We build handling equipment to order, usually one machine per customer. Die and press shops keep asking us for a trackless battery transfer cart that takes dies and heavy parts from one crane bay to another, with an operator walking beside it.

1. Payload 5,000 kg, proof load 6,000 kg. Load bases start at 300 x 300 mm. Crane drivers place the centre of gravity within 150 mm of the cart's centre line and 200 mm of its mid-length.
2. A flat, closed deck of at least 2,600 x 1,300 mm, no higher than 550 mm. Overall no more than 3,500 x 1,700 mm.
3. It must turn round inside a 5 m circle.
4. 15 m/min fully loaded. Our price list already states 48 V and 3.5 kW of drive power.
5. Oily, gritty concrete: up to 10 mm out of flat under one wheel, joints with 4 mm steps, and floor fittings 25 mm high that pass between the wheels.
6. Two hours' driving at full motor power between charges. Customers have 48 V, 50 A chargers with a two-pole SB175 plug. The cart must not drive while plugged in.
7. Control by radio or wired pendant. It must hold itself without power, yet be towable when dead.
8. If either end touches a person or an object at full speed, it must stop before anything hard reaches them, and then be able to back off.
9. No more than 2,500 kg empty, for the customer's crane. The battery must be replaceable on site with that crane and a lift table.
10. About 60 carts a year, sold singly. Wearing parts must come from the general trade. Aim for a build cost of 14,000 euros.

---

## Turning in 5 m, and what that does to the wheels

The 5 m circle settles the layout. My first thought is a steered front axle. With a 1,460 mm wheelbase and 40 degrees of lock, the cart turns about a point 1,740 mm from its centre line, and the far front corner sweeps a circle of about 6.3 m. Two driven wheels turning opposite ways, with casters in front, turn the cart about the middle of the drive axle instead. The farthest point is then a front bumper's outer end, at √(570² + 2,118²) = 2,190 mm, so the circle is 4.4 m. No steering motor is needed either, which helps the cost.

The drive wheels stand 1,200 mm apart, 550 mm behind mid-length. The caster swivels are 1,000 mm apart, 910 mm ahead of it. The motors lie behind the drive axle, which frees the bay between the axles for the battery. The price is 950 mm of deck behind the axle with no wheel under it.

Four wheels on a stiff frame would lift one of them on a floor 10 mm out of flat. One central caster would cure that, but it would carry the whole front load of 3.8 t. I put two casters on a cross beam that swings 1 degree either way about a lengthwise 40 mm pin. That gives 1,000 × tan 1° = 17 mm across the casters. Two rubber buffers cushion the swing before the beam meets its stop bars.

I allow the crane driver 50 mm more than the brief and size for a load 200 mm off the centre line and 250 mm from mid-length. With the casters trailing, the heavier drive wheel carries 1.96 t from the load's lengthwise place, 0.83 t from its offset (5,000 × 200/1,200) and 0.61 t of the cart: 3.4 t. Swung casters and a beam on its stop raise that to between 3.6 and 3.7 t. A caster sees 2.3 t at most.

Wheel diameter follows from deck height. Frame, deck and clearance take 190 mm above the wheel, so a 400 mm wheel would put the deck at 590 mm. I take 300 mm, which gives 490 mm. The treads are polyurethane on cast steel, 160 mm wide on the driven wheels and 120 mm on the casters. I rate them at 3.8 t and 2.8 t.

## Getting over a 4 mm step

Each 1,750 W motor gives 11.1 Nm at 1,500 rpm. Through 94 : 1 at 85% that is 890 Nm at 16 rpm, or 15.0 m/min. Level rolling needs perhaps 2 kN, and the two wheels give 11.9 kN. The step is the hard case: 3.7 t × 9.81 × 34 mm of lever is about 1,230 Nm. That is above the rated torque but inside the 1,500 Nm peak, and the gearbox is good for 1,550.

Each wheel runs between two spherical roller bearings in ductile iron housings. Each bearing takes about 18 kN of wheel load, against a static rating above 100 kN. The 42CrMo4 shaft is 50 mm in the gearbox's hollow shaft, where peak torque gives 61 MPa of shear before the keyway's effect. A hanger with rubber buffers 145 mm from the axle holds the gearbox against 1,500/0.145 = 10.3 kN. That force acts 137 mm beyond the inner bearing, so at peak torque it raises this bearing's load to about 35 kN and bends the shaft to about 90 MPa.

The casters trail by 80 mm. Their thrust bearing's ball circle has a radius of only 69 mm, so the load falls outside it and would tip the king pin. A tapered roller bearing with a lock nut above holds the pin down and centres it.

## A frame over the battery

Two box beams, 100 x 160 x 8 mm, run from the rear to a cross box behind the levelling beam. With 6 t at mid-span, 200 mm off centre, the heavier beam carries 13.8 kNm; over 150 cm³ that is about 90 MPa in S235. Channels form the rim, and 10 mm plates tie it to the beams.

Over the battery only shallow ribs fit: the pole screws end at 401 mm and the ribs start at 412 mm. They are 20 x 70 mm in S355, at 140 mm pitch, so the smallest base always stands on two. If they share 6 t evenly, each carries 29.4 kN, which is 4.9 kNm. With the welded 8 mm deck as top flange (29 cm³) that is 170 MPa. The rib alone would pass 300 MPa, so the deck welds matter.

At 60 carts a year I use sawn sections, laser-cut plate and bent sheet, with no press tools. Only wheel cores and bearing housings are sand cast, because their shapes would waste much bar or plate. Turned pins and shafts come from bar.

Lithium cells would save weight, but the mass limit doesn't ask for it and the cost aim speaks against it. I take 24 sealed lead-acid cells of 2 V and 250 Ah. A hatch would cut the deck just where dies stand, so the battery leaves downward. The crane sets the cart on stands by its four lugs, a lift table takes the tray, three plugs are pulled and eight bolts come out. Two tapered pins guide the new one in. A fan clears the cells' gas during charging, and holes in the rear rim let it out.

## Controls, cables and stopping

Most of the electrics sit in a drawer at the front that slides out 400 mm, so they too are reached without opening the deck. Seven cables leave it in a folded loop. Motor and signal cables then run in separate steel conduits beside the main beams, above the wheels.

Motors, gearboxes, brakes, bearings, seals, buffers, slides and electrical units are bought. The control board is our own.

The stop circuit needs no software. The stop button, both handsets, a switch at the charging socket and one on each brake's hand release all open it. The brakes are applied by springs. Their levers latch open for towing, and are reached through an opening in each rear side skirt.

Each end has two hollow rubber bumpers with contact strips. They cut travel only toward the pressed end, so the cart can back off.

Assembly starts with the welded and painted frame. The levelling beam with its casters goes in from below, then the cables and fittings, the two drives built up on the bench, the battery, the drawer, and last the skirts with their bumpers.

## Check against the brief

- Payload and proof load: to be tested. Shared evenly, 6 t gives 170 MPa of 345 in the ribs. A 300 mm base that stands off centre between two ribs loads one of them more, and a test must show how much the deck then passes on to the next rib. At worst one rib takes all, 340 MPa. S235 is good for only 225 at this thickness, so the ribs are S355, good for 345. These sums leave out the gas notches 280 mm off centre, where the rib is only 50 mm deep and has no weld to the deck. A base 150 mm off centre reaches over them, so the stress there has to be worked out before release, and the notches made smaller if it is too high.
- Load position: met, with 50 mm to spare each way. Behind the drive axle it is weak: about 1.3 t on the very tail of an empty cart lifts the casters (2,100 × 584/950). I post a limit of 0.7 t there and on the corners. A notice stops no tip, so a foot under the rear end of each main beam, 42 mm above the floor, catches it at 2.8 degrees, before the rear skirt touches. On these feet even 5 t at the edge of a rear corner (5,000 × 197) can't lift the far side (2,100 × 686). The front is still open: about 2.5 t on its edge (2,100 × 796/670) lifts the braked drive wheels, and the drawer would touch the floor before any foot that clears the floor fittings. Where feet can stand there has to be worked out.
- Deck and overall size: met. The deck is 3,000 x 1,500 mm with 180 mm corners cut off, at 490 mm. Overall it is 3,136 x 1,510 mm over bumpers and screw heads.
- Turning circle: met, 4.4 m.
- Speed, voltage and power: met, 15.0 m/min, 48 V and 2 × 1.75 kW.
- Floor: met for 10 mm out of flat. Steps of 4 mm are within peak torque, but the grip for them on oily concrete is to be tested: to push casters with 3.8 t up a step, drive wheels with 3.3 t need a friction of 3.8 × 34/146/3.3 = 0.27. If the floor gives less, the treads must be grooved. On a flat floor, fittings of 25 mm pass under the drawer at 35 mm. With one caster 10 mm low, the drawer's front sinks by 7 mm and clears them by less than 3 mm. With one drive wheel 10 mm low, a rear foot sinks from 42 mm by 12 mm and clears them by less than 5 mm. Both are to be tested fully loaded. The guards beside that wheel sink from 32 mm to as little as 20 mm, but they stand in line with it, where no fitting passes. The bumpers' EPDM and the buffers' natural rubber swell in oil, so both must be of an oil-resistant rubber.
- Running time: 250 Ah × 0.8/90 A = 2.2 h, with 86 A for the motors and 4 A for the controls. Lead cells give less at high current, so this is to be tested. At 90 A about 87% of the five-hour rating is left, so 1.9 h: missed. It takes 300 Ah cells (2.3 h), some 80 kg more and probably a larger bay, which has to be worked out.
- Charging: met. The socket is an SB175 with a 63 A fuse for the charger's 50 A, and any plug opens the stop circuit.
- Control and holding: met, with a bought radio handset and pendant. Each 16 Nm brake holds 10 kN at its wheel through 94 : 1.
- Towing: met. The brakes are released by hand through an opening of 140 x 120 mm in each rear side skirt; without it, the skirt's seven screws might have to come out. A 20 mm plate in the front rim, beside the lamp, takes a shackle. Even if all 7.1 t had to climb a 4 mm step at once, the pull would be 7,100 × 9.81 × 34/146 = 16 kN, or 31 MPa of shear beside the plate's hole. The tow must keep to 15 m/min, because the wheels turn the motors too.
- Stopping on contact: partly missed. The bumpers cover 600 mm of the width at each end; the middle, the corners and the sides have none, and there the operator must watch. Where they do cover, I estimate 35 mm of stopping distance against 38 mm of rubber left, to be tested fully loaded. Bumpers must span both ends with their corners and the drawer, clear of its stop button, leave the usual 35 × 1.2 = 42 mm, and in a turn stop both wheels, not only the one that runs their way. Their shape and that circuit have to be worked out. The front swings faster than the wheels run, so the control board slows every turn until the front keeps to 15 m/min: on the spot that is 15 × 600/2,190 = 4 m/min at the wheels.
- Mass: met on an estimate of 2,100 kg, or about 2,180 kg with the 300 Ah cells, to be weighed.
- Battery exchange: met only with stands besides the crane and lift table. The brief names none, so we must supply them. The tray sinks 420 mm, so they must raise the cart by 366 mm plus the table's lowest height.
- Wearing parts: partly missed. Bearings, seals and buffers are trade sizes, and any wheel coater can renew a tread. Bronze bushes of our own would have to be kept in stock, so the levelling beam's pivot has trade bushes, 40 x 44 x 50 mm, with trade thrust washers, and its pin is induction hardened. The seal sleeves and the bumpers' rubber profile are still our own and must be kept in stock. A bought profile must replace the bumpers' own. The seal sleeves also space the bearings, so they stay, but they and the shafts' collars, on which two more seals run, must get thin trade wear sleeves; a width that fits their 19 mm has to be found.
- Build cost: not costed, so the aim of 14,000 euros stays open until bought parts and our hours are added up, before release. Lead-acid cells, steering by wheel speed, sawn and laser-cut steel and bought drives serve it.

The model that follows doesn't yet have the front feet, the 300 Ah cells, the new bumpers with their circuit, the oil-resistant buffers, the stands, or the wear sleeves. All of them hold up its release.

design.py (build123d, millimetres) builds the pieces and their assembly, and ends with product, the parts list, where each made piece names the folder of its shop programs. Its other words: bodies: what moves as one, the first standing still; joins: how the copies of a body hold; joints: a tree, each at 0 in the pose drawn; stops: copies that meet at the end of a range; couples: gears, screws, belts and cables; rolls: how it runs on the floor; cables: drawn only; order: each copy with the way it comes from, and how far; show: about six seconds of the product at work; along: threaded on before the wire is fixed; bends: pressed aside as the other moves; carries: the load of its use; yearly: how many are made in a year; spec: the ratings, loads, sizes and flows of such a product; drives: what moves each axis; tools: tool points with their payload; unit: two parts of one bought reducer or screw. Part 1 of 4:

FILE: design.py
"""Trackless battery transfer cart for 5 t: two driven rear wheels, two casters on a levelling beam, controls in a drawer.

x runs across (the cart's left side is +x), y along with the control end at -y, z up from the floor.
"""

import math

from build123d import *


# ---------------------------------------------------------------- deck and frame
LENGTH, WIDTH, HEIGHT, CORNER = 3000, 1500, 490, 180
DECK_T = 8
STITCH_GAP, STITCH_PITCH, STITCH_DEPTH = 120, 240, 4  # the gaps between the deck's stitch welds are cut as notches, and no bead is drawn
CHANNEL_H, CHANNEL_W, CHANNEL_T = 160, 63, 7  # rim and cross beams; the rolled section has no root radius or flange taper here
FRAME_TOP = HEIGHT - DECK_T
FRAME_LOW = FRAME_TOP - CHANNEL_H
FRAME_MID = FRAME_LOW + CHANNEL_H / 2
MITRE = 22.5
FLARE = math.tan(math.radians(MITRE))
SIDE_FACE, END_FACE, CORNER_FACE = LENGTH - 2 * CORNER, WIDTH - 2 * CORNER, CORNER * math.sqrt(2)
INNER_X, INNER_Y = WIDTH / 2 - CHANNEL_W, LENGTH / 2 - CHANNEL_W
BEAM_W, BEAM_T, BEAM_R, BEAM_X = 100, 8, 16, 460  # box beams
BEAM_VENT = 8
SWIVEL_Y, POCKET = -910, 260  # the levelling beam's pocket between the bolsters
MAIN_FROM, FRONT_TO = SWIVEL_Y + POCKET / 2 + BEAM_W, SWIVEL_Y - POCKET / 2 - BEAM_W
MAIN_L, FRONT_L, CROSS_L = INNER_Y - MAIN_FROM, INNER_Y + FRONT_TO, 2 * BEAM_X - BEAM_W
FAN_BEAM_Y, CROSS_YS = -590, (365, 620, 870, 1160)
AIR_D, AIR_Z, AIR_XS = 50, 442, range(-280, 281, 140)  # the cells' gas passes holes high in the cross beams
OUTLET_D, OUTLET_Z, OUTLET_XS = 17, 466, range(-400, 401, 20)  # it leaves through the rear rim, close under the deck's overhang
FAN_W, FAN_T, FAN_SCREWS = 60, 25, 50
RIB_H, RIB_T, RIB_YS, RIB_NOTCH = 70, 20, range(-360, 201, 140), (80, 20)  # over the battery
OUTRIGGER_T, OUTRIGGER_YS, SNIPE = 10, (-220, 60, 380, 720), 12
GUARD_T, GUARD_AT, GUARD_IN, GUARD_LOW = 6, 250, 520, 32  # before and behind each drive wheel
LUG_T, LUG_LOW, LUG_OUT, LUG_IN, LUG_EYE, LUG_EYE_AT = 20, 215, 740, 630, 45, (685, 268)
TOW_T, TOW_HOLE, TOW_AT, TOW_X = 20, 26, 26, 100  # towing eye: thickness, hole, its distance from the front face, place beside the lamp
TAIL_FOOT, TAIL_FOOT_LOW, TAIL_FOOT_Y = (80, 50), 42, 1410  # low enough to touch before the rear skirt, high enough for the floor fittings
CONDUIT_D, CONDUIT_T, CONDUIT_XS, CONDUIT_FROM, CONDUIT_TO = 32, 2, (580, 640), -520, 895  # power, signal
PAD_T, PAD_IN, PAD_OUT, PAD_L, PAD_WINDOW = 30, 315, 736, 370, (172, 180)
PAD_LOW = FRAME_LOW - PAD_T
PIVOT_PAD_W, STOP_W = 220, 80
PAD_THREAD, PAD_GRIP, PAD_SPARE = 19, 16, 1.75  # blind, so that nothing behind a pad is drilled: depth, bolt's reach, pitches drilled beyond
DOWEL_D, DOWEL_L, DOWEL_DRILL, DOWEL_DEPTH = 10, 24, 9.8, 13  # ISO 2338
DOWEL_PLAY = 0.2  # the dowels are pressed into feet and block, and slip into the pads
EYE_W, EYE_T, EYE_D, EYE_Z = 44, 6, CONDUIT_D - 2 * CONDUIT_T, 300  # eyes that carry the cables under the beams
EYE_X, MOTOR_EYE_Y, SIGNAL_EYE_Y, REAR_EYE_Y = 240, -635, -585, 1280
TWIN_EYE_Y, CHARGE_Z = -535, 262  # battery leads above, charging lead below

# ---------------------------------------------------------------- skirts, bumpers, lamps
CLEARANCE, SKIRT_T, SKIRT_TOP, SKIRT_GAP = 50, 3, 321, 0.5
SKIRT_TRIM = 1.5  # taken off each upright edge, so that neighbours meet at their inner corners
POST_H, POST_T, POST_W, POST_HOLE = FRAME_LOW - CLEARANCE, 6, 40, 28
POST_MID = CLEARANCE + POST_H / 2
CORNER_LEG, SEAM_POST, WHEEL_POST = 52, (60, 30), (50, 8)
SCREW_RISE = 114
SCREW_ZS = SCREW_LOW, SCREW_HIGH = POST_MID - SCREW_RISE, POST_MID + SCREW_RISE
TAB_H = 2 * (FRAME_LOW - SCREW_HIGH)
EDGE_SCREW, CORNER_SCREW, SEAM_SCREW, WINDOW_SCREW, WHEEL_SCREW, RECESS_SCREW = 20, 34, 13, 133, 630, 292
BOLT_POST_SCREW = 156  # height of the third screw beside the drawer's bolt
WINDOW_YS, WINDOW_W, WINDOW_H, WINDOW_R = (-495, 870), 200, 103, 30
VENT_Z, VENT_W, VENT_TOP, VENT_SHOULDER, VENT_R, VENT_SLIT, VENT_BRIDGE = 186, 210, 58, 25, 92, 3, 8  # openings over the wheels
VENT_EYE, VENT_ARC, VENT_ARC_W, VENT_SWEEP, VENT_NOTCH, FRONT_VENT_Y = 42, 62, 9, 82, (54, 22), -850
RECESS, RETURN = 540, 40
PORT_W, PORT_H, PORT_Z = 90, 52, 215
SOCKET_W, SOCKET_L, SOCKET_H, SOCKET_HOLES, SOCKET_HOLE_Y, SOCKET_Z = 53, 80, 25, 28.6, 56, 201  # SB175 pattern
SOCKET_MOUTH = 13 - SOCKET_HOLE_Y
BRACKET_T, BRACKET_X, BRACKET_W, BRACKET_Y = 4, 66, 60, -16
SWITCH_W, SWITCH_L, SWITCH_H, SWITCH_AT, SWITCH_SCREWS = 20, 45, 16, (43, -13), 22  # beside the socket
SWITCH_ROLLER, SWITCH_THROW = 12, 3.5  # its roller stands so far in the way of any plug
SWITCH_HOLES = [(SWITCH_AT[0], SWITCH_AT[1] + side * SWITCH_SCREWS / 2) for side in (1, -1)]
BUMPER_L, BUMPER_H, BUMPER_OUT, BUMPER_NOSE, BUMPER_Z, BUMPER_CAP = 300, 38, 68, 11, 122, 3
BUMPER_FRONT, BUMPER_REAR, BUMPER_FOOT = 420, 380, 22
BUMPER_CUT = BUMPER_L - 2 * BUMPER_CAP
RAIL_NECK, RAIL_HEAD, RAIL_STEP, RAIL_T, RAIL_SCREW, LEAD_HOLE = 16, 26, 4, 9, 75, 8
BUMPER_WALL, BUMPER_BRIDGE, BUMPER_SKIN, BUMPER_LUG = 5, 5, 1.5, 2  # side walls, the bridge between them, the nose, and what lies over the rail
STRIP_W, STRIP_T, STRIP_AT, STRIP_PLAY, STRIP_RIB, STRIP_RIDGE, STRIP_LEAD = 10, 4, 60.5, 0.3, 3, 1, 6  # the contact strip lies on the bridge
LAMP_D, LAMP_L, PANEL_HOLE = 74, 54, 22.5

# ---------------------------------------------------------------- wheels and drives
WHEEL_D, TREAD_T, TREAD_R = 300, 20, 6
WHEEL_W, CASTER_W = 160, 120
BOND_T = 0.025  # the coat of adhesive between core and tread
TREAD_CROWN = 1  # eases the casters' swivelling, and still lets the whole width bear under load
AXLE_Z, HALF, CASTER_HALF, CORE_D = WHEEL_D / 2, WHEEL_W / 2, CASTER_W / 2, WHEEL_D - 2 * TREAD_T
HUB_D, RIM_BORE, WEB_T, CORE_DRAFT, CORE_R = 124, 220, 28, 4, 10
DRIVE_X, DRIVE_Y = 600, 550
WHEEL_SEAT, COLLAR_D, GEAR_SEAT = 60, 70, 50
ROLLER = JOURNAL, ROLLER_D, ROLLER_W = 55, 100, 25  # 22211
JOURNAL_FIT = JOURNAL + 0.02  # the upper limit of k6
SEAL_D, SEAL_W = 90, 10
HOUSING_GAP, HOUSING_W, HOUSING_WALL, HOUSING_D = 8, 40, 10.5, 150
ROLLER_FLOAT, COVER_PLAY = 0.5, 0.3  # from an outer ring to the housing's wall, and to the cover
FOOT_L, FOOT_T, FOOT_BOLT, FOOT_DOWEL, FOOT_ROOT, CENTRE_H = 310, 29, 125, 60, 85, PAD_LOW - AXLE_Z
HOUSING_DRAFT, FOOT_STOCK, SPOT_D, NIPPLE_SPOT = 1.5, 3, 34, 16
RECESS_X, RECESS_SIZE, RECESS_DEPTH = 95, (30, 120), 11
CLAMP_HOLES = [(RECESS_X, y) for y in (-45, -15, 15, 45)]  # hold the housing on the mill
COVER_D, COVER_T, COVER_PCD, COVER_THREAD, COVER_FLOOR = 140, 8, 122, 15, 3.5
SPIGOT = HOUSING_W - HOUSING_WALL - ROLLER_FLOAT - ROLLER_W
SPACER_L = HOUSING_GAP + HOUSING_WALL + ROLLER_FLOAT
HOUSING_AT, ROLLER_AT = HALF + HOUSING_GAP, HALF + SPACER_L
ROLLER_END = ROLLER_AT + ROLLER_W
END_D, END_T, END_HOLES, END_THREAD = 66, 7, 23, 21
WHEEL_KEY, GEAR_KEY = (18, 11, 90, 7), (14, 9, 140, 5.5)  # DIN 6885 A: width, height, length, depth in the shaft
KEYWAY_TO = WHEEL_SEAT / 2 + 4.4
RATIO, HOLLOW_L, CASE_W, CASE_R, CASE_L, LUG_ARM, LUG_H = 94, 210, 190, 96, 210, 145, 24  # gearbox
GEAR_AT = -(ROLLER_END + SPACER_L + HOLLOW_L / 2)
GEAR_X = DRIVE_X + GEAR_AT
SHAFT_FROM, SHAFT_TO = GEAR_AT - HOLLOW_L / 2 + 3, ROLLER_END - 1
MOTOR_D, MOTOR_L, FLANGE_D, FLANGE_T, FLANGE_PCD, MOTOR_SPIGOT, MOTOR_SHAFT = 140, 250, 200, 14, 165, 130, 24  # IEC flange FF165
MOTOR_PLUG = 205
BRAKE_D, BRAKE_L, BRAKE_PCD, ENCODER_D, ENCODER_L, ENCODER_PCD = 130, 58, 112, 58, 36, 72
RELEASE_L, RELEASE_Y = 300, DRIVE_Y + CASE_L + MOTOR_L + 13  # the brake's hand lever ends behind the rear side skirt
HAND_HOLE = (140, 120)  # the skirt's opening at the lever
HANGER_L, BUFFER_D, BUFFER_T, BUFFER_SQUEEZE, WASHER_T = 230, 80, 30, 5, 6  # 2.1 MPa at peak torque, and neither buffer goes slack

# ---------------------------------------------------------------- levelling beam and casters
SWIVEL_X, TRAIL, PIVOT_Z, TILT = 500, 80, 380, 1
CHEEK_T, CHEEK_GAP, CHEEK_H, CHEEK_BELLY, CHEEK_STEP, CHEEK_TIP, CHEEK_RISE = 25, 130, 130, 150, 350, 570, 35
SEAT_T, SEAT_Z, SEAT_FROM, SEAT_TO, SEAT_W = 25, 390, 230, 595, 200
STOP_X = (FRAME_TOP - PAD_T - PIVOT_Z - CHEEK_H / 2 / math.cos(math.radians(TILT))) / math.tan(math.radians(TILT))
STOP_MID = STOP_X - STOP_W / 2
CUSHION_D, CUSHION_H, CUSHION_STUD = 80, 40, 25  # the buffers under the stop bars stand squeezed by 3
BLOCK_W, BLOCK_L, BLOCK_LOW, BLOCK_TOP, BLOCK_BOLTS = 170, 126, 62, FRAME_TOP - PAD_T - PIVOT_Z, (124, 70)
BLOCK_DOWELS = [(side * BLOCK_BOLTS[0] / 2, 0) for side in (1, -1)]
PIN_D, BUSH_D, BUSH_L, PIVOT_WASHER = 40, 44, 50, (42, 66, 1.5)  # trade sizes
CHEEK_OUT = CHEEK_GAP / 2 + CHEEK_T
PIN_FROM, PIN_TO = -CHEEK_OUT - 5, CHEEK_OUT + 18
KEEPER_L, KEEPER_W, KEEPER_T, KEEPER_BITE, KEEPER_BOLTS = 100, 40, 8, 6, 64
KEEPER_X = PIN_D / 2 - KEEPER_BITE + KEEPER_W / 2
LEG_T, LEG_W, LEG_R, FORK_GAP = 20, 160, 45, 132
CROWN_Z, CROWN_T, CROWN_W, CROWN_L, CROWN_R, CROWN_PCD, PILOT_D = 316, 20, 194, 180, 124, 90, 40
KING_Z = CROWN_Z + CROWN_T
KING_FLANGE, KING_FLANGE_T, KING_SPIGOT = 152, 12, 10
THRUST_BORE, THRUST_D, THRUST_H, THRUST_WASHER = 120, 155, 25, 8  # 51124
THRUST_RELIEF, NUT_ROOM = THRUST_D + 2, 82  # the housing's bore round the turning washer, and round the socket for the lock nut
KING_D, TAPER_D, TAPER_W = 45, 75, 20  # 32009
THRUST_Z, TAPER_Z, KING_TOP, KING_PITCH = KING_Z + KING_FLANGE_T, 402, 434, 1.5
SWIVEL_D, SWIVEL_LOW, NECK_D, NECK_BORE, NECK_TOP, SWIVEL_PCD, SWIVEL_NIPPLE = 175, 340, 100, 66, 442, 130, 428
CAP_D, CAP_T, CAP_SPIGOT, CAP_PRY = 94, 5, 6, 2.5
BALL = AXLE_D, BALL_D, BALL_W = 40, 90, 23  # 6308
BALL_SINK, HUB_BORE, SLEEVE_D, AXLE_HEAD, SHIM_T = 3, 80, 52, 8, 1  # the shims are chosen to fill the welded fork
BALL_AT = CASTER_HALF - BALL_SINK - BALL_W
BALL_SEAT, CUP_SEAT, WASHER_SEAT, WASHER_SPIGOT = BALL_D - 0.025, TAPER_D - 0.04, THRUST_D + 0.1, THRUST_BORE - 0.02  # M7, N7, loose, g6
FORK_OUT = FORK_GAP / 2 + LEG_T

# ---------------------------------------------------------------- battery
CELL_W, CELL_L, CELL_H, POLE_H, POLES = 128, 181, 310, 15, 100
COLUMNS, ROWS, CELL_GAP, BATTERY_Y = 6, 4, 5, -70
PITCH_X, PITCH_Y = CELL_W + CELL_GAP, CELL_L + CELL_GAP
TRAY_IN, PACK_END = (COLUMNS * PITCH_X + CELL_GAP) / 2, (ROWS * PITCH_Y + CELL_GAP) / 2
TRAY_T, TRAY_R, TRAY_OUT, TRAY_L, TRAY_Z, TRAY_LIP = 6, 8, 495, 776, 54, 40
RAIL_W, RAIL_H, RAIL_THREAD, TRAY_BOLTS = 60, 25, 17, (-330, -110, 110, 330)
GUIDE_D, GUIDE_L, GUIDE_TIP, GUIDE_TAPER, GUIDE_PLAY = 30, 100, 6, 45, 2  # two pins catch the rising tray within 13, and centre it before it enters between the beams
GUIDE_SEAT, GUIDE_SPIGOT = 20, 20  # diameter, length
TRAY_EYE, TRAY_EYE_Y = 24, 270  # for four shackles
TRAY_TOP, CELL_Z = FRAME_LOW - RAIL_H, TRAY_Z + TRAY_T
CELL_TOP, CELL_MID = CELL_Z + CELL_H, CELL_Z + CELL_H / 2
TRAY_RIM = CELL_TOP + 3
FOAM_T, FOAM_BAR, FOAM_L, FOAM_W = 7, 4, 700, 100  # squeezed by 25 to 30% in every gap, they take up 2 on each cell's size
BAR_W, BAR_T, BAR_XS, BAR_SCREW, BAR_WASHER = 30, 10, (-2 * PITCH_X, 0, 2 * PITCH_X), PACK_END + 28, 1.6
LINK_T, LINK_D, POLE_D, POLE_CAP = 3, 12, 22, 30
LEAD_D, CLEAT_ARM = 11, 22
CLEAT_X = (COLUMNS - 1) * PITCH_X / 2 - CLEAT_ARM
FUSE_BOX, FUSE_BOX_Y, FUSE_BOX_Z, FUSE_SCREWS = (110, 150, 45), -220, 190, 130  # on the tray's left side, an arm's length behind the skirt
PLUS_Z, MINUS_Z, MINUS_CLEATS = FUSE_BOX_Z + 15, FUSE_BOX_Z - 15, (-125, 125)
BATTERY_PLUG, CHARGING_PLUG, PLUG_L, PLUG_NOSE = (26, 53, 25), (-30, 47, 21), 70, 20  # height above the box's middle, width, thickness
FAN_PLUG_AT, FAN_PLUG_D, FAN_PLUG_L, FAN_SOCKET = (-40, 22), 15, 40, 10  # on the box's front, under the leads from the cells

# ---------------------------------------------------------------- control drawer; its origin is the middle of its lower front edge
BOX_W, BOX_H, BOX_T, BOX_Y, BOX_Z = 500, 201, 2, -1480, 35
BOX_D = TRAVEL = 400
LIP, LID_PLAY, HOOD_PLAY = 17, 2, 0.1
HINGE_Y, HINGE_X, HINGE_SCREWS, HINGE_RISE = 298, 150, 30, 4
LID_TOP = BOX_H + BOX_T
HOOD_SCREW_YS, HOOD_SCREW_Z = (315, 360), LID_TOP - 11  # they stand before the skirts when the drawer is out
AERIAL_AT, AERIAL_H, AERIAL_THREAD = (80, 355), 70, 16  # on the hood, in the open slot between box and rim
ROW_Z = 87
KEY_AT, GAUGE_AT, STOP_AT, MODE_AT, PENDANT_AT = (-172, ROW_Z), (-82, ROW_Z), (10, ROW_Z), (92, ROW_Z), (176, ROW_Z)
KNOB_AT, JOG_ATS, BOLT_AT = (0, 145), ((221, 95), (221, 37)), (-193, 37)
GAUGE_D, PENDANT_D, PENDANT_FLANGE, PENDANT_SCREWS = 52, 24, 38, 29
GAUGE_BACK, GAUGE_POLES, PENDANT_FACE, PENDANT_PIN = 46, 20, 11, 2.5
BOLT_PLATE, BOLT_SCREWS, BOLT_OUT, BOLT_D, BOLT_THROW, BOLT_HOLE = (110, 38), (90, 26), 6.5, 8, 30, 12
LOCK_Y, LOCK_PLATE, LOCK_SCREWS, LOCK_D, LOCK_DEPTH = 42, (95, 44), 70, 20, 10
CAM_T, CAM_W, CAM_REACH, CAM_SQUARE, CAM_PLAY, STRIKE = 3, 18, 30, 8, 1, (60, 25, 5)
SLIDE_L, SLIDE_H, SLIDE_T, SLIDE_Y, SLIDE_Z = 450, 53, 19, 25, 110
RUNNER_SCREWS, SLIDE_SCREWS = (25, 175, 325), (35, 225, 415)
HANGER_T, HANGER_BAR, HANGER_LEG = 6, 60, 50
PLATE_W, PLATE_FROM, PLATE_TO, PLATE_T, PLATE_Z = 476, 72, 382, 4, 12
PLATE_TOP = PLATE_Z + PLATE_T
PLATE_SCREWS = [(side * x, y) for side in (-1, 1) for x, y in ((180, 81), (110, 365))]
GLANDS, GLAND_Z = {-190: 25, -140: 20, -90: 20, 0: 20, 90: 20, 140: 20, 190: 25}, 45  # x: thread
LOOP_TRAY_W, LOOP_TRAY_L, LOOP_TRAY_Z, LOOP_TRAY_H = 450, 480, 18, 30
CABLE_BAR_W, CABLE_BAR_T, CABLE_Z = 440, 6, 285
JUNCTION, JUNCTION_SCREWS = (110, 70, 60), 130
BOARD_W, BOARD_L, BOARD_T, BOARD_Y, BOARD_LIFT = 160, 100, 1.6, 135, 6
BOARD_HOLES = [(x, y) for x in (-75, 0, 75) for y in (-45, 45)]
BOARD_PLUGS = {"supply": (-58, 38), "right driver": (-18, 39), "left driver": (14, 39), "contactor": (31, 39), "radio": (54, 39), "edge": (-71, -4), "safety": (71, 4),
               "harness": (-52, -40), "stop": (-18, -41), "panel": (24, -40), "pendant": (56, -40)}
# Units on the mounting plate: body, foot, screw holes, places
DRIVER = (100, 150, 55), (100, 180), [(x, y) for x in (-35, 35) for y in (-82, 82)], [(180, 265), (-180, 265)]
ISOLATOR = (70, 110, 70), (70, 140), [(0, -62), (0, 62)], [(0, 262)]
CONTACTOR = (46, 56, 70), (46, 86), [(0, -35), (0, 35)], [(80, 248)]
BUSBAR = (46, 56, 35), (46, 86), [(0, -35), (0, 35)], [(-80, 248)]
CONVERTER = (70, 70, 35), (100, 70), [(-42, 0), (42, 0)], [(-180, 128)]
RECEIVER = (70, 70, 35), (100, 70), [(-42, 0), (42, 0)], [(180, 128)]
RELAY = (22.5, 99, 114), (22.5, 127), [(0, -57), (0, 57)], [(105, 140), (-105, 140)]  # safety relay, edge relay
PRECHARGE = (50, 20, 16), (80, 20), [(-33, 0), (33, 0)], [(0, 358)]
UNIT_FOOT = 4
UNIT_SCREWS = [(x + u, y + v) for _, _, holes, places in (DRIVER, ISOLATOR, CONTACTOR, BUSBAR, CONVERTER, RECEIVER, RELAY, PRECHARGE)
               for x, y in places for u, v in holes]

# ---------------------------------------------------------------- standard sizes
PITCH = {3: 0.5, 4: 0.7, 5: 0.8, 6: 1, 8: 1.25, 10: 1.5, 12: 1.75, 16: 2}
TAP_DRILL = {3: 2.5, 4: 3.3, 5: 4.2, 6: 5, 8: 6.8, 10: 8.5, 12: 10.2, 16: 14}
CLEAR = {3: 3.4, 4: 4.5, 5: 5.5, 6: 6.6, 8: 9, 10: 11, 12: 13.5, 16: 17.5}
HEXAGON = {3: (5.5, 2, 2.4), 4: (7, 2.8, 3.2), 6: (10, 4, 5.2), 8: (13, 5.3, 6.8), 10: (16, 6.4, 8.4), 12: (18, 7.5, 10.8), 16: (24, 10, 14.8)}  # flats, head, nut
PAN = {3: (5.6, 2.4), 4: (8, 3.1), 5: (9.5, 3.7), 6: (12, 4.6)}
SOCKET_HEAD = {3: (5.5, 2.5), 6: (10, 5), 10: (16, 8)}
SUNK_D = 17.9  # head of ISO 10642 M8
STANDOFF_D, CLINCH_D = {3: 4.2, 5: 7.1}, 5.4
CENTRE_DEPTH = 6  # 60 degree centre holes

SIDES = (1, -1)
X, Y, Z, NX, NY, NZ = (1, 0, 0), (0, 1, 0), (0, 0, 1), (-1, 0, 0), (0, -1, 0), (0, 0, -1)
UP, DOWN = (Align.CENTER, Align.CENTER, Align.MIN), (Align.CENTER, Align.CENTER, Align.MAX)
ABOVE = (Align.CENTER, Align.MIN)
CUT = Mode.SUBTRACT


# ================================================================ helpers
def facing(x, y, z, way):
    """A place whose z axis points the given way."""
    return Plane((x, y, z), x_dir=Y if way[0] else X, z_dir=way).location


def circle_of(pcd, count, start=45):
    return [(pcd / 2 * math.cos(a), pcd / 2 * math.sin(a)) for a in (math.radians(start + 360 * k / count) for k in range(count))]


def corners_of(w, h):
    return [(u * w / 2, v * h / 2) for u in SIDES for v in SIDES]


def shape(points, plane=Plane.XY):
    """A sketch through corners (u, v) or (u, v, radius)."""
    turn = sum(a[0] * b[1] - a[1] * b[0] for a, b in zip(points, points[1:] + points[:1]))
    with BuildSketch(plane) as sketch:
        Polygon(*[p[:2] for p in (points if turn > 0 else points[::-1])], align=None)
        for u, v, radius in (p for p in points if len(p) > 2):
            fillet(sketch.vertices().sort_by_distance((u, v, 0))[0], radius)
    return sketch.sketch


def folded(path, t, r, plane=Plane.XY):
    """The section of a bent sheet: one face follows the path, the metal lies to its left, r is the inner radius."""
    ways = [(Vector(b) - Vector(a)).normalized() for a, b in zip(path, path[1:])]
    near, far = [], []
    for point, a, b in zip(path, ways[:1] + ways, ways + ways[-1:]):
        left = Vector(-a.Y - b.Y, a.X + b.X) / (1 + a.dot(b))
        bend = a.cross(b).Z
        radii = [(), ()] if abs(bend) < 1e-6 else [(r + t,), (r,)] if bend > 0 else [(r,), (r + t,)]
        near.append((*point, *radii[0]))
        far.append((point[0] + t * left.X, point[1] + t * left.Y, *radii[1]))
    return shape(near + far[::-1], plane)


def broken(profile):
    """A turned outline of corners (diameter, z) or (diameter, z, chamfer), with its chamfers worked in."""
    out = []
    for before, (d, z, *edge), after in zip(profile[-1:] + profile, profile, profile[1:] + profile[:1]):
        for other in (before, after) if edge else ():
            step = edge[0] / math.hypot((other[0] - d) / 2, other[1] - z)
            out.append((d + (other[0] - d) * step, z + (other[1] - z) * step))
        if not edge:
            out.append((d, z))
    return out


def spun(profile):
    return shape([(d / 2, z) for d, z in broken(profile)], Plane.XZ)


def sleeve(bore, outside, length, edge=0.5):
    return [(bore, 0, edge), (outside, 0, edge), (outside, length, edge), (bore, length, edge)]


def round_bar(d, start, end, mode=Mode.ADD):
    with Locations((0, 0, start)):
        Cylinder(d / 2, end - start, align=UP, mode=mode)


def block(x0, x1, y0, y1, z0, z1, mode=Mode.ADD):
    with Locations(((x0 + x1) / 2, (y0 + y1) / 2, (z0 + z1) / 2)):
        Box(abs(x1 - x0), abs(y1 - y0), abs(z1 - z0), mode=mode)


def drilled(d, depth, *places):
    """Holes that go down from each place."""
    with Locations(*places):
        Cylinder(d / 2, depth, align=DOWN, mode=CUT)


def tapped(d, depth, *places, spare=3):
    """Blind threads, drilled so many pitches deeper."""
    drilled(d, depth, *places)
    drilled(TAP_DRILL[d], depth + spare * PITCH[d], *places)


def dowel_holes(*places, play=0):
    """Reamed, with a lead-in."""
    d, drill = DOWEL_D + play, DOWEL_DRILL + play
    drilled(d, DOWEL_DEPTH, *places)
    drilled(drill, DOWEL_DEPTH + 0.5, *places)
    with Locations(*places):
        Cone(d / 2, d / 2 + 0.5, 0.5, align=DOWN, mode=CUT)
        with Locations((0, 0, -DOWEL_DEPTH - 0.5)):
            Cone(0, drill / 2, 0.3 * drill, align=DOWN, mode=CUT)


def from_below(spots, z):
    return [facing(x, y, z, NZ) for x, y in spots]


def centre_drilled(*places):
    with Locations(*places):
        Cone(0, CENTRE_DEPTH * math.tan(math.radians(30)), CENTRE_DEPTH, align=DOWN, mode=CUT)


def pierced(d, depth, *spots):
    """Holes along +y through a wall whose face is y = 0, at (x, z)."""
    drilled(d, depth, *[facing(x, 0, z, NY) for x, z in spots])


def channel(w, h, t, plane):
    return shape([(-w / 2, 0), (w / 2, 0), (w / 2, h), (w / 2 - t, h), (w / 2 - t, t), (t - w / 2, t), (t - w / 2, h), (-w / 2, h)], plane)


def wall(k):
    """The k-th of the cart's eight faces, from the front round by the left: x along it, y inward, z up."""
    corner_x, corner_y = (WIDTH - CORNER) / 2, (LENGTH - CORNER) / 2
    x, y = [(0, -LENGTH / 2), (corner_x, -corner_y), (WIDTH / 2, 0), (corner_x, corner_y)][k % 4]
    return Rot(0, 0, 180 * (k // 4)) * Pos(x, y, 0) * Rot(0, 0, 45 * (k % 4))


def face_length(k):
    return (END_FACE, CORNER_FACE, SIDE_FACE, CORNER_FACE)[k % 4]


# ================================================================ welded frame
def make_deck_plate():
    with BuildPart() as deck:
        with BuildSketch() as outline:
            Rectangle(WIDTH, LENGTH)
            chamfer(outline.vertices(), CORNER)
            for k in range(8):
                with Locations(wall(k)), GridLocations(STITCH_PITCH, 0, int(face_length(k) // STITCH_PITCH), 1):
                    SlotOverall(STITCH_GAP, 2 * STITCH_DEPTH, mode=CUT)
        extrude(amount=DECK_T)
    return deck.part


def rim_back(face):
    return face - 2 * CHANNEL_W * FLARE


def rim(face, lamp=False):
    with BuildPart() as bar:
        extrude(channel(CHANNEL_H, CHANNEL_W, CHANNEL_T, Plane.YZ), face / 2, both=True)
        back = rim_back(face) / 2
        extrude(shape([(-back, 0), (back, 0), (face / 2, CHANNEL_W), (-face / 2, CHANNEL_W)], Plane.XZ), CHANNEL_H, both=True, mode=Mode.INTERSECT)
        if lamp:
            drilled(PANEL_HOLE, CHANNEL_T, (0, 0, CHANNEL_T))
    return bar.part


def make_side_rim():
    return rim(SIDE_FACE)


def make_end_rim():
    return rim(END_FACE, lamp=True)


def make_rear_rim():
    channel_bar = make_end_rim()
    with BuildPart() as bar:
        add(channel_bar)
        drilled(OUTLET_D, CHANNEL_T, *[(x, OUTLET_Z - FRAME_MID, CHANNEL_T) for x in OUTLET_XS])
    return bar.part


def make_corner_rim():
    return rim(CORNER_FACE)


def box_beam(length, hole, spots):
    """Box section along x. The holes in its underside vent it for welding."""
    with BuildPart() as beam:
        with BuildSketch(Plane.YZ):
            RectangleRounded(BEAM_W, CHANNEL_H, BEAM_R)
            RectangleRounded(BEAM_W - 2 * BEAM_T, CHANNEL_H - 2 * BEAM_T, BEAM_R - BEAM_T, mode=CUT)
        extrude(amount=length / 2, both=True)
        drilled(hole, BEAM_T, *[facing(x, 0, -CHANNEL_H / 2, NZ) for x in spots])
    return beam.part


def make_main_beam():
    return box_beam(MAIN_L, BEAM_VENT, [MAIN_L / 2 - BEAM_W])


def make_front_beam():
    return box_beam(FRONT_L, BEAM_VENT, [0])


def make_bolster():
    return box_beam(2 * INNER_X, 6, [side * JUNCTION_SCREWS / 2 for side in SIDES])


def cross_beam(air_xs, screws=()):
    """Its back lies on z = 0, and -y is up."""
    with BuildPart() as beam:
        extrude(channel(CHANNEL_H, CHANNEL_W, CHANNEL_T, Plane.YZ), CROSS_L / 2, both=True)
        drilled(AIR_D, CHANNEL_T, *[(x, FRAME_MID - AIR_Z, CHANNEL_T) for x in air_xs])
        if screws:
            drilled(4, CHANNEL_T, *[(x, FRAME_MID - AIR_Z + y, CHANNEL_T) for x, y in screws])
    return beam.part


def make_cross_beam():
    return cross_beam(AIR_XS)


def make_fan_beam():
    return cross_beam([0], corners_of(FAN_SCREWS, FAN_SCREWS))


def make_deck_rib():
    """The notches let gas pass along under the deck."""
    with BuildPart() as rib:
        with BuildSketch(Plane.XZ):
            Rectangle(CROSS_L, RIB_H)
            with Locations((AIR_XS[0], RIB_H / 2), (AIR_XS[-1], RIB_H / 2)):
                SlotOverall(RIB_NOTCH[0], 2 * RIB_NOTCH[1], mode=CUT)
        extrude(amount=RIB_T / 2, both=True)
    return rib.part


def web_plate(t, lower_edge, eye=False):
    """A plate between main beam and rim, which the conduits pass."""
    inner = BEAM_X + BEAM_W / 2
    top = [(INNER_X, FRAME_TOP - SNIPE), (INNER_X - SNIPE, FRAME_TOP), (inner + SNIPE, FRAME_TOP), (inner, FRAME_TOP - SNIPE), (inner, FRAME_LOW)]
    with BuildPart() as plate:
        extrude(shape(top + lower_edge, Plane.XZ), t / 2, both=True)
        drilled(CONDUIT_D + 1, t, *[facing(x, t / 2, FRAME_MID + 0.5, Y) for x in CONDUIT_XS])
        if eye:
            drilled(LUG_EYE, t, facing(LUG_EYE_AT[0], t / 2, LUG_EYE_AT[1], Y))
    return plate.part


def make_outrigger():
    return web_plate(OUTRIGGER_T, [(INNER_X, FRAME_LOW)])


def make_wheel_guard():
    return web_plate(GUARD_T, [(GUARD_IN, FRAME_LOW, 6), (GUARD_IN, GUARD_LOW, 10), (LUG_OUT, GUARD_LOW, 10), (LUG_OUT, FRAME_LOW), (INNER_X, FRAME_LOW)])


def make_lifting_lug():
    return web_plate(LUG_T, [(CONDUIT_XS[0], FRAME_LOW, 30), (LUG_IN, LUG_LOW, 40), (LUG_OUT, LUG_LOW, 25), (LUG_OUT, FRAME_LOW), (INNER_X, FRAME_LOW)], eye=True)


def make_towing_eye():
    """Stands between the front rim's flanges and takes a shackle. Its origin is on the cart's front face."""
    half = CHANNEL_H / 2 - CHANNEL_T
    with BuildPart() as eye:
        block(-TOW_T / 2, TOW_T / 2, 0, CHANNEL_W - CHANNEL_T, -half, half)
        drilled(TOW_HOLE, TOW_T, facing(TOW_T / 2, TOW_AT, 0, X))
    return eye.part


def make_tail_foot():
    """Catches the cart when a load on its tail lifts the casters."""
    with BuildPart() as foot:
        Box(*TAIL_FOOT, FRAME_LOW - TAIL_FOOT_LOW, align=UP)
        chamfer(foot.edges().group_by(Axis.Z)[0], 8)
    return foot.part


def make_conduit():
    with BuildPart() as tube:
        round_bar(CONDUIT_D, 0, CONDUIT_TO - CONDUIT_FROM)
        round_bar(CONDUIT_D - 2 * CONDUIT_T, 0, CONDUIT_TO - CONDUIT_FROM, CUT)
    return tube.part


FOOT_HOLES, FOOT_DOWELS = ([(DRIVE_X + u, v) for u, v in corners_of(2 * HOUSING_AT + HOUSING_W, 2 * y)] for y in (FOOT_BOLT, FOOT_DOWEL))
DRIVE_PAD_THREADS = from_below([*FOOT_HOLES, *[(GEAR_X, side * LUG_ARM) for side in SIDES]], 0)  # with two hanger holes, one pad serves either side
PIVOT_PAD_THREADS = from_below(corners_of(*BLOCK_BOLTS), 0)
RAIL_THREADS = from_below([(x, 0) for x in TRAY_BOLTS], -RAIL_H / 2)


def make_drive_pad():
    with BuildPart() as pad:
        with BuildSketch():
            with Locations(((PAD_IN + PAD_OUT) / 2, 0)):
                RectangleRounded(PAD_OUT - PAD_IN, PAD_L, 10)
            with Locations((DRIVE_X, 0)):
                RectangleRounded(*PAD_WINDOW, 15, mode=CUT)
        extrude(amount=PAD_T)
        tapped(16, PAD_THREAD, *DRIVE_PAD_THREADS, spare=PAD_SPARE)
        dowel_holes(*from_below(FOOT_DOWELS, 0), play=DOWEL_PLAY)
    return pad.part


def make_pivot_pad():
    with BuildPart() as pad:
        Box(PIVOT_PAD_W, POCKET, PAD_T, align=UP)
        tapped(16, PAD_THREAD, *PIVOT_PAD_THREADS, spare=PAD_SPARE)
        dowel_holes(*from_below(BLOCK_DOWELS, 0), play=DOWEL_PLAY)
    return pad.part


def make_stop_bar():
    with BuildPart() as bar:
        Box(POCKET, STOP_W, PAD_T)
        drilled(12, PAD_T, (0, 0, PAD_T / 2))
    return bar.part


def make_battery_rail():
    with BuildPart() as rail:
        Box(TRAY_L, RAIL_W, RAIL_H)
        tapped(12, RAIL_THREAD, *RAIL_THREADS, spare=PAD_SPARE)
        drilled(GUIDE_SEAT, RAIL_H, (0, 0, RAIL_H / 2))
    return rail.part


GUIDE_PIN = [(0, -GUIDE_L), (GUIDE_TIP, -GUIDE_L), (GUIDE_D, GUIDE_TAPER - GUIDE_L), (GUIDE_D, 0), (GUIDE_SEAT - 0.1, 0), (GUIDE_SEAT - 0.1, GUIDE_SPIGOT, 1),
             (0, GUIDE_SPIGOT)]


def make_guide_pin():
    """Plug welded into the rail from above."""
    return turned(GUIDE_PIN)


INSET = SKIRT_T * FLARE  # from a corner of the cart to the corner behind the skirts


def make_corner_post():
    slant = CORNER_LEG / math.sqrt(2)
    with BuildPart() as post:
        extrude(folded([(-slant, slant), (0, 0), (CORNER_LEG, 0)], POST_T, POST_T), POST_H / 2, both=True)
        pierced(6, POST_T, *[(EDGE_SCREW - INSET, side * SCREW_RISE) for side in SIDES])
        with Locations(Rot(0, 0, -45)):
            pierced(6, POST_T, *[(INSET - CORNER_SCREW, side * SCREW_RISE) for side in SIDES])
    return post.part


def angle_post(*screws):
    with BuildPart() as post:
        extrude(shape([(0, 0), (POST_W, 0), (POST_W, POST_T), (POST_T, POST_T), (POST_T, POST_W), (0, POST_W)]), POST_H / 2, both=True)
        pierced(6, POST_T, *[(POST_HOLE, z - POST_MID) for z in screws])
    return post.part


def make_skirt_post():
    return angle_post(*SCREW_ZS)


def make_bolt_post():
    return angle_post(*SCREW_ZS, BOLT_POST_SCREW)


def make_seam_post():
    with BuildPart() as post:
        extrude(channel(*SEAM_POST, POST_T, Plane.XY), POST_H / 2, both=True)
        pierced(6, POST_T, *corners_of(2 * SEAM_SCREW, 2 * SCREW_RISE))
    return post.part


def flat_post(w, t, height, screw):
    with BuildPart() as post:
        block(-w / 2, w / 2, 0, t, -height / 2, height / 2)
        pierced(6, t, (0, screw))
    return post.part


def make_wheel_post():
    return flat_post(*WHEEL_POST, POST_H, -SCREW_RISE)


def make_skirt_tab():
    return flat_post(POST_W, POST_T, TAB_H, 0)


def make_slide_hanger():
    """Hangs from the front rim and the front bolster; the pair is welded on a spacing jig. Its origin is the front end of the slide."""
    low, bar, top = -HANGER_BAR / 2, HANGER_BAR / 2, FRAME_LOW - BOX_Z - SLIDE_Z
    web, rear = -INNER_Y - BOX_Y - SLIDE_Y, FRONT_TO + (BEAM_W - HANGER_LEG) / 2 - BOX_Y - SLIDE_Y
    outline = [(0, low, 5), (SLIDE_L, low, 5), (SLIDE_L, bar, 5), (rear + HANGER_LEG, bar, 20), (rear + HANGER_LEG, top), (rear, top), (rear, bar, 20),
               (HANGER_LEG, bar, 20), (HANGER_LEG, top + HANGER_BAR), (web, top + HANGER_BAR), (web, top), (0, top)]
    with BuildPart() as hanger:
        extrude(shape(outline, Plane.YZ), HANGER_T / 2, both=True)
        drilled(CLEAR[5] + 0.5, HANGER_T, *[facing(HANGER_T / 2, y, 0, X) for y in SLIDE_SCREWS])
    return hanger.part


def make_cable_bar():
    with BuildPart() as bar:
        block(-CABLE_BAR_W / 2, CABLE_BAR_W / 2, 0, CABLE_BAR_T, -30, FRAME_LOW - CABLE_Z + 40)
        for x, thread in GLANDS.items():
            pierced(thread + 0.5, CABLE_BAR_T, (x, 0))
    return bar.part


def eye_plate(*zs):
    top, low = FRAME_LOW - EYE_Z, min(zs) - EYE_W / 2
    with BuildPart() as eye:
        extrude(shape([(-EYE_W / 2, top), (-EYE_W / 2, low, 12), (EYE_W / 2, low, 12), (EYE_W / 2, top)], Plane.XZ), EYE_T, dir=Y)
        pierced(EYE_D, EYE_T, *[(0, z) for z in zs])
    return eye.part


def make_cable_eye():
    return eye_plate(0)


def make_twin_eye():
    return eye_plate(0, CHARGE_Z - EYE_Z)


def make_socket_bracket():
    """Its origin lies under the charging socket, between the screws."""
    with BuildPart() as bracket:
        path = [(-SOCKET_W / 2 - 5, -BRACKET_T), (BRACKET_X, -BRACKET_T), (BRACKET_X, FRAME_LOW - SOCKET_Z)]
        extrude(folded(path, BRACKET_T, BRACKET_T, Plane.XZ.offset(-BRACKET_Y)), BRACKET_W / 2, both=True)
        drilled(CLEAR[6], BRACKET_T, *[(side * SOCKET_HOLES / 2, 0) for side in SIDES])
        drilled(CLEAR[4], BRACKET_T, *SWITCH_HOLES)
    return bracket.part


# ================================================================ skirts and bumpers
def both_rows(*xs):
    return [(x, z) for x in xs for z in SCREW_ZS]


FRONT_SIDE_SCREWS = [*both_rows(EDGE_SCREW - SIDE_FACE / 2, WINDOW_YS[0] - WINDOW_SCREW, -SEAM_SCREW), (WINDOW_YS[0] + WINDOW_SCREW, SCREW_HIGH)]
REAR_SIDE_SCREWS = [*both_rows(SIDE_FACE / 2 - EDGE_SCREW, SEAM_SCREW), *[(WINDOW_YS[1] + side * WINDOW_SCREW, SCREW_HIGH) for side in SIDES], (WHEEL_SCREW, SCREW_LOW)]
CORNER_SCREWS = [(0, SCREW_HIGH), *[(side * (CORNER_FACE / 2 - CORNER_SCREW), SCREW_LOW) for side in SIDES]]
FRONT_SCREWS = both_rows(RECESS_SCREW, END_FACE / 2 - EDGE_SCREW)
REAR_SCREWS = both_rows(EDGE_SCREW - END_FACE / 2, 0, END_FACE / 2 - EDGE_SCREW)


def wheel_vent():
    """A round eye, two curved slots and a notch inside a slit border, which four bridges interrupt."""
    with BuildSketch() as vent:
        for inset, mode in ((0, Mode.ADD), (VENT_SLIT, CUT)):
            half, r, top, shoulder = VENT_W / 2 - inset, VENT_R - inset, VENT_TOP - inset, VENT_SHOULDER + inset
            with BuildLine():
                Polyline((-r, 0), (-r, shoulder), (-half, shoulder), (-half, top), (half, top), (half, shoulder), (r, shoulder), (r, 0))
                ThreePointArc((r, 0), (0, -r), (-r, 0))
            make_face(mode=mode)
        with Locations(*[(side * VENT_R, VENT_SHOULDER / 2) for side in SIDES], *[(side * VENT_NOTCH[0] / 2, -VENT_R) for side in SIDES]):
            Rectangle(VENT_BRIDGE, 2 * VENT_BRIDGE, mode=CUT)
        with Locations((0, VENT_TOP - VENT_NOTCH[1])):
            Rectangle(*VENT_NOTCH, align=ABOVE)
        Circle(VENT_EYE / 2)
        for start in (180, 360 - VENT_SWEEP):
            SlotArc(Edge.make_circle(VENT_ARC, start_angle=start, end_angle=start + VENT_SWEEP), VENT_ARC_W)
    return vent.sketch


def bumper_holes(x):
    pierced(CLEAR[5], SKIRT_T, *[(x + side * RAIL_SCREW, BUMPER_Z) for side in SIDES])
    pierced(LEAD_HOLE, SKIRT_T, (x, BUMPER_Z))


def side_skirt(start, end, window, wheel, screws):
    left, right, low = window - WINDOW_W / 2, window + WINDOW_W / 2, SKIRT_TOP - WINDOW_H
    outline = [(start, CLEARANCE), (end, CLEARANCE), (end, SKIRT_TOP), (right, SKIRT_TOP), (right, low, WINDOW_R), (left, low, WINDOW_R), (left, SKIRT_TOP),
               (start, SKIRT_TOP)]
    with BuildPart() as skirt:
        extrude(shape(outline, Plane.XZ), SKIRT_T, dir=Y)
        extrude(Plane.XZ * Pos(wheel, VENT_Z) * wheel_vent(), SKIRT_T, dir=Y, mode=CUT)
        pierced(CLEAR[6], SKIRT_T, *screws)
    return skirt.part


def make_front_side_skirt():
    return side_skirt(SKIRT_TRIM - SIDE_FACE / 2, -SKIRT_GAP, WINDOW_YS[0], FRONT_VENT_Y, FRONT_SIDE_SCREWS)


def make_rear_side_skirt():
    """A hand reaches the brake's lever through the opening behind the wheel."""
    sheet = side_skirt(SKIRT_GAP, SIDE_FACE / 2 - SKIRT_TRIM, WINDOW_YS[1], DRIVE_Y, REAR_SIDE_SCREWS)
    with BuildPart() as skirt:
        add(sheet)
        with BuildSketch(Plane.XZ), Locations((RELEASE_Y, AXLE_Z)):
            RectangleRounded(*HAND_HOLE, WINDOW_R)
        extrude(amount=-SKIRT_T, mode=CUT)
    return skirt.part


def corner_skirt(port):
    with BuildPart() as skirt:
        block(SKIRT_TRIM - CORNER_FACE / 2, CORNER_FACE / 2 - SKIRT_TRIM, 0, SKIRT_T, CLEARANCE, SKIRT_TOP)
        pierced(CLEAR[6], SKIRT_T, *CORNER_SCREWS)
        if port:
            with BuildSketch(Plane.XZ), Locations((0, PORT_Z)):
                RectangleRounded(PORT_W, PORT_H, 6)
            extrude(amount=-SKIRT_T, mode=CUT)
    return skirt.part


def make_corner_skirt():
    return corner_skirt(port=False)


def make_socket_skirt():
    return corner_skirt(port=True)


def make_rear_skirt():
    with BuildPart() as skirt:
        block(SKIRT_TRIM - END_FACE / 2, END_FACE / 2 - SKIRT_TRIM, 0, SKIRT_T, CLEARANCE, SKIRT_TOP)
        pierced(CLEAR[6], SKIRT_T, *REAR_SCREWS)
        for side in SIDES:
            bumper_holes(side * BUMPER_REAR)
    return skirt.part


def make_left_front_skirt():
    with BuildPart() as skirt:
        path = [(RECESS / 2, RETURN), (RECESS / 2, 0), (END_FACE / 2 - SKIRT_TRIM, 0)]
        extrude(folded(path, SKIRT_T, SKIRT_T, Plane.XY.offset(CLEARANCE)), SKIRT_TOP - CLEARANCE, dir=Z)
        pierced(CLEAR[6], SKIRT_T, *FRONT_SCREWS)
        bumper_holes(BUMPER_FRONT)
    return skirt.part


def make_right_front_skirt():
    """The drawer's bolt shoots into its return."""
    left = make_left_front_skirt()
    with BuildPart() as skirt:
        mirror(left, Plane.YZ)
        drilled(BOLT_HOLE, SKIRT_T, facing(-RECESS / 2, LENGTH / 2 + BOX_Y - BOLT_OUT, BOX_Z + BOLT_AT[1], X))
        pierced(CLEAR[6], SKIRT_T, (-RECESS_SCREW, BOLT_POST_SCREW))
    return skirt.part


def mirrored(half):
    return half + [(p[0], -p[1], *p[2:]) for p in half[::-1]]


def flank(y, inset=0):
    """A point on the bumper's sloping side, or so far inside it."""
    slope = (BUMPER_H / 2 - BUMPER_NOSE) / (BUMPER_OUT - BUMPER_FOOT)
    return y, BUMPER_NOSE + (y + BUMPER_OUT) * slope - inset * math.hypot(1, slope)


NOSE_R = BUMPER_NOSE - 1
BUMPER_OUTSIDE = [(0, BUMPER_H / 2), flank(-BUMPER_FOOT), (*flank(-BUMPER_OUT), NOSE_R)]
RAIL_HALF = [(0, RAIL_NECK / 2), (-RAIL_STEP, RAIL_NECK / 2), (-RAIL_STEP, RAIL_HEAD / 2), (-RAIL_T, RAIL_HEAD / 2)]
BUMPER_HOLLOW = [(-RAIL_T, 10), (-RAIL_T - BUMPER_LUG, 10), (-RAIL_T - BUMPER_LUG, BUMPER_H / 2 - BUMPER_WALL), (-BUMPER_FOOT, BUMPER_H / 2 - BUMPER_WALL),
                 (*flank(BUMPER_BRIDGE - STRIP_AT, BUMPER_WALL), 1)]


def strip_chamber():
    """The room under the nose's skin, with the rib that presses the strip and two ridges that centre it."""
    with BuildSketch() as chamber:
        add(shape(mirrored([flank(-BUMPER_FOOT, BUMPER_SKIN), (*flank(BUMPER_SKIN - BUMPER_OUT, BUMPER_SKIN), NOSE_R - BUMPER_SKIN)])))
        with Locations((-STRIP_AT, 0)):
            Rectangle(BUMPER_OUT, BUMPER_H, align=(Align.MIN, Align.CENTER), mode=CUT)
            with GridLocations(0, STRIP_W + 2 * STRIP_PLAY + STRIP_RIDGE, 1, 2):
                Rectangle(2 * STRIP_RIDGE, STRIP_RIDGE, mode=CUT)
        with Locations((-STRIP_AT - STRIP_T - STRIP_PLAY, 0)):
            Rectangle(STRIP_T, STRIP_RIB, align=(Align.MAX, Align.CENTER), mode=CUT)
    return chamber.sketch


def bumper_wall():
    """A profile of two chambers, 65 Shore A, that grips the rail. The thin nose passes a push through the strip into the bridge: the strip closes
    within 2 of travel, well before the side walls buckle, and stays shut while they fold for 38 more"""
    with BuildSketch(Plane.YZ) as section:
        add(shape(mirrored(BUMPER_OUTSIDE)))
        add(shape(mirrored(RAIL_HALF + BUMPER_HOLLOW)), mode=CUT)
        add(strip_chamber(), mode=CUT)
    return section.sketch


def make_bumper():
    with BuildPart() as bumper:
        extrude(bumper_wall(), BUMPER_CUT / 2, both=True)
        drilled(STRIP_LEAD, BUMPER_BRIDGE, facing(0, BUMPER_BRIDGE - STRIP_AT, 0, Y))
    return bumper.part

def make_bumper_rail():
    with BuildPart() as rail:
        extrude(shape(mirrored(RAIL_HALF), Plane.YZ), BUMPER_CUT / 2, both=True)
        drilled(5, RAIL_T, *[facing(side * RAIL_SCREW, 0, 0, Y) for side in SIDES])
        drilled(LEAD_HOLE, RAIL_T, facing(0, 0, 0, Y))
    return rail.part


def make_bumper_cap():
    with BuildPart() as cap:
        extrude(shape(mirrored(BUMPER_OUTSIDE), Plane.YZ), BUMPER_CAP / 2, both=True)
    return cap.part


# ================================================================ wheels and drives; z is the axle, +x is up
def wheel_dish(side, half):
    """The hollow between hub and rim on one side of a cast core."""
    lean, floor = (half + 10 - WEB_T / 2) * math.tan(math.radians(CORE_DRAFT)), side * WEB_T / 2
    edge = side * (half + 10)
    return shape([(HUB_D / 2, edge), (HUB_D / 2 + lean, floor, CORE_R), (RIM_BORE / 2 - lean, floor, CORE_R), (RIM_BORE / 2, edge)], Plane.XZ)


DRIVE_CORE = [(WHEEL_SEAT, -HALF, 1.5), (CORE_D, -HALF), (CORE_D, HALF), (WHEEL_SEAT, HALF, 1.5)]
CASTER_CORE = [(BALL_SEAT, -CASTER_HALF, 1), (CORE_D, -CASTER_HALF), (CORE_D, CASTER_HALF), (BALL_SEAT, CASTER_HALF, 1), (BALL_SEAT, BALL_AT), (HUB_BORE, BALL_AT),
               (HUB_BORE, -BALL_AT), (BALL_SEAT, -BALL_AT)]


def wheel_core(profile, half, keyed):
    with BuildPart() as core:
        revolve(spun(profile), Axis.Z)
        for side in SIDES:
            revolve(wheel_dish(side, half), Axis.Z, mode=CUT)
        if keyed:
            block(0, KEYWAY_TO, -WHEEL_KEY[0] / 2, WHEEL_KEY[0] / 2, -half, half, CUT)
    return core.part


def make_drive_wheel_core():
    return wheel_core(DRIVE_CORE, HALF, keyed=True)


def make_caster_wheel_core():
    return wheel_core(CASTER_CORE, CASTER_HALF, keyed=False)


def tread_section(half, crown):
    root, shoulder = CORE_D / 2 + BOND_T, AXLE_Z - crown
    with BuildSketch(Plane.XZ) as section:
        with BuildLine():
            flanks = Polyline((shoulder, 2 - half), (root, -half), (root, half), (shoulder, half - 2))
            if crown:
                ThreePointArc(flanks @ 1, (AXLE_Z, 0), flanks @ 0)
            else:
                Line(flanks @ 1, flanks @ 0)
        make_face()
        fillet(section.vertices().group_by(Axis.X)[-1], TREAD_R)
    return section.sketch


def tyre(half, crown):
    """Polyurethane, 92 Shore A: a wheel coater blasts the core, coats it with adhesive and pours the tread round it; it is then turned.
    It is good for 8.7 MPa on the floor, which is 2.8 t on a flat tread of 120 and 3.8 t on one of 160."""
    with BuildPart() as tread:
        revolve(tread_section(half, crown), Axis.Z)
    return tread.part


def make_tyre():
    return tyre(HALF, 0)


def make_caster_tyre():
    return tyre(CASTER_HALF, TREAD_CROWN)


# Diameter, from, to: gearbox seat, journal (k6), collar, wheel seat (pressed), journal (k6)
SHAFT_STEPS = [(GEAR_SEAT - 0.01, SHAFT_FROM, 1 - ROLLER_END - SPACER_L), (JOURNAL_FIT, 1 - ROLLER_END - SPACER_L, -ROLLER_AT), (COLLAR_D, -ROLLER_AT, -HALF),
               (WHEEL_SEAT + 0.04, -HALF, HALF - 1), (JOURNAL_FIT, HALF - 1, SHAFT_TO)]
KEYSEATS = [(WHEEL_KEY, WHEEL_SEAT, 0), (GEAR_KEY, GEAR_SEAT, GEAR_AT)]


def shaft_profile(stock=0.0):
    """Each step leads in with a chamfer; stock is what grinding takes off a side."""
    points = [(0, SHAFT_FROM)]
    for d, start, end in SHAFT_STEPS:
        lead = [(1 + stock,) * (d == COLLAR_D or start < -HALF), (1 + stock,) * (d == COLLAR_D or start >= -HALF)]
        points += [(d + 2 * stock, start, *lead[0]), (d + 2 * stock, end, *lead[1])]
    return points + [(0, SHAFT_TO)]


def end_holes(z, way):
    return [facing(0, side * END_HOLES / 2, z, way) for side in SIDES]


def make_drive_shaft():
    with BuildPart() as shaft:
        revolve(spun(shaft_profile()), Axis.Z)
        for (width, _, length, depth), d, z in KEYSEATS:
            with BuildSketch(Plane.YZ.offset(d / 2 - depth)), Locations((0, z)):
                SlotOverall(length, width, rotation=90)
            extrude(amount=depth + 1, mode=CUT)
        tapped(8, END_THREAD, *end_holes(SHAFT_TO, Z), *end_holes(SHAFT_FROM, NZ))
        centre_drilled(facing(0, 0, SHAFT_TO, Z), facing(0, 0, SHAFT_FROM, NZ))
    return shaft.part


def turned(profile):
    with BuildPart() as piece:
        revolve(spun(profile), Axis.Z)
    return piece.part


SPACER = sleeve(JOURNAL + 0.1, COLLAR_D, SPACER_L, 1)
END_PLATE = [(0, 0), (END_D, 0, 0.5), (END_D, END_T, 1), (0, END_T)]
# The dowels space the housings, and the two covers hold the shaft between them with 0.6 of end play
COVER_OUTSIDE = [(SEAL_D, COVER_PLAY, 0.5), (ROLLER_D - 0.1, COVER_PLAY, 0.8), (ROLLER_D - 0.1, SPIGOT), (COVER_D, SPIGOT, 0.5), (COVER_D, SPIGOT + COVER_T, 1)]
BLIND_COVER = COVER_OUTSIDE + [(0, SPIGOT + COVER_T), (0, SPIGOT + COVER_T - COVER_FLOOR), (SEAL_D, SPIGOT + COVER_T - COVER_FLOOR)]
SEAL_COVER = COVER_OUTSIDE + [(SEAL_D, SPIGOT + COVER_T, 0.8)]


def make_seal_sleeve():
    return turned(SPACER)


def make_end_plate():
    with BuildPart() as plate:
        revolve(spun(END_PLATE), Axis.Z)
        with Locations(*end_holes(END_T, Z)):
            CounterSinkHole(CLEAR[8] / 2, SUNK_D / 2, counter_sink_angle=90)
    return plate.part


def cover(profile):
    with BuildPart() as lid:
        revolve(spun(profile), Axis.Z)
        drilled(CLEAR[8], COVER_T, *[(x, y, SPIGOT + COVER_T) for x, y in circle_of(COVER_PCD, 4)])
    return lid.part


def make_blind_cover():
    return cover(BLIND_COVER)


def make_seal_cover():
    return cover(SEAL_COVER)
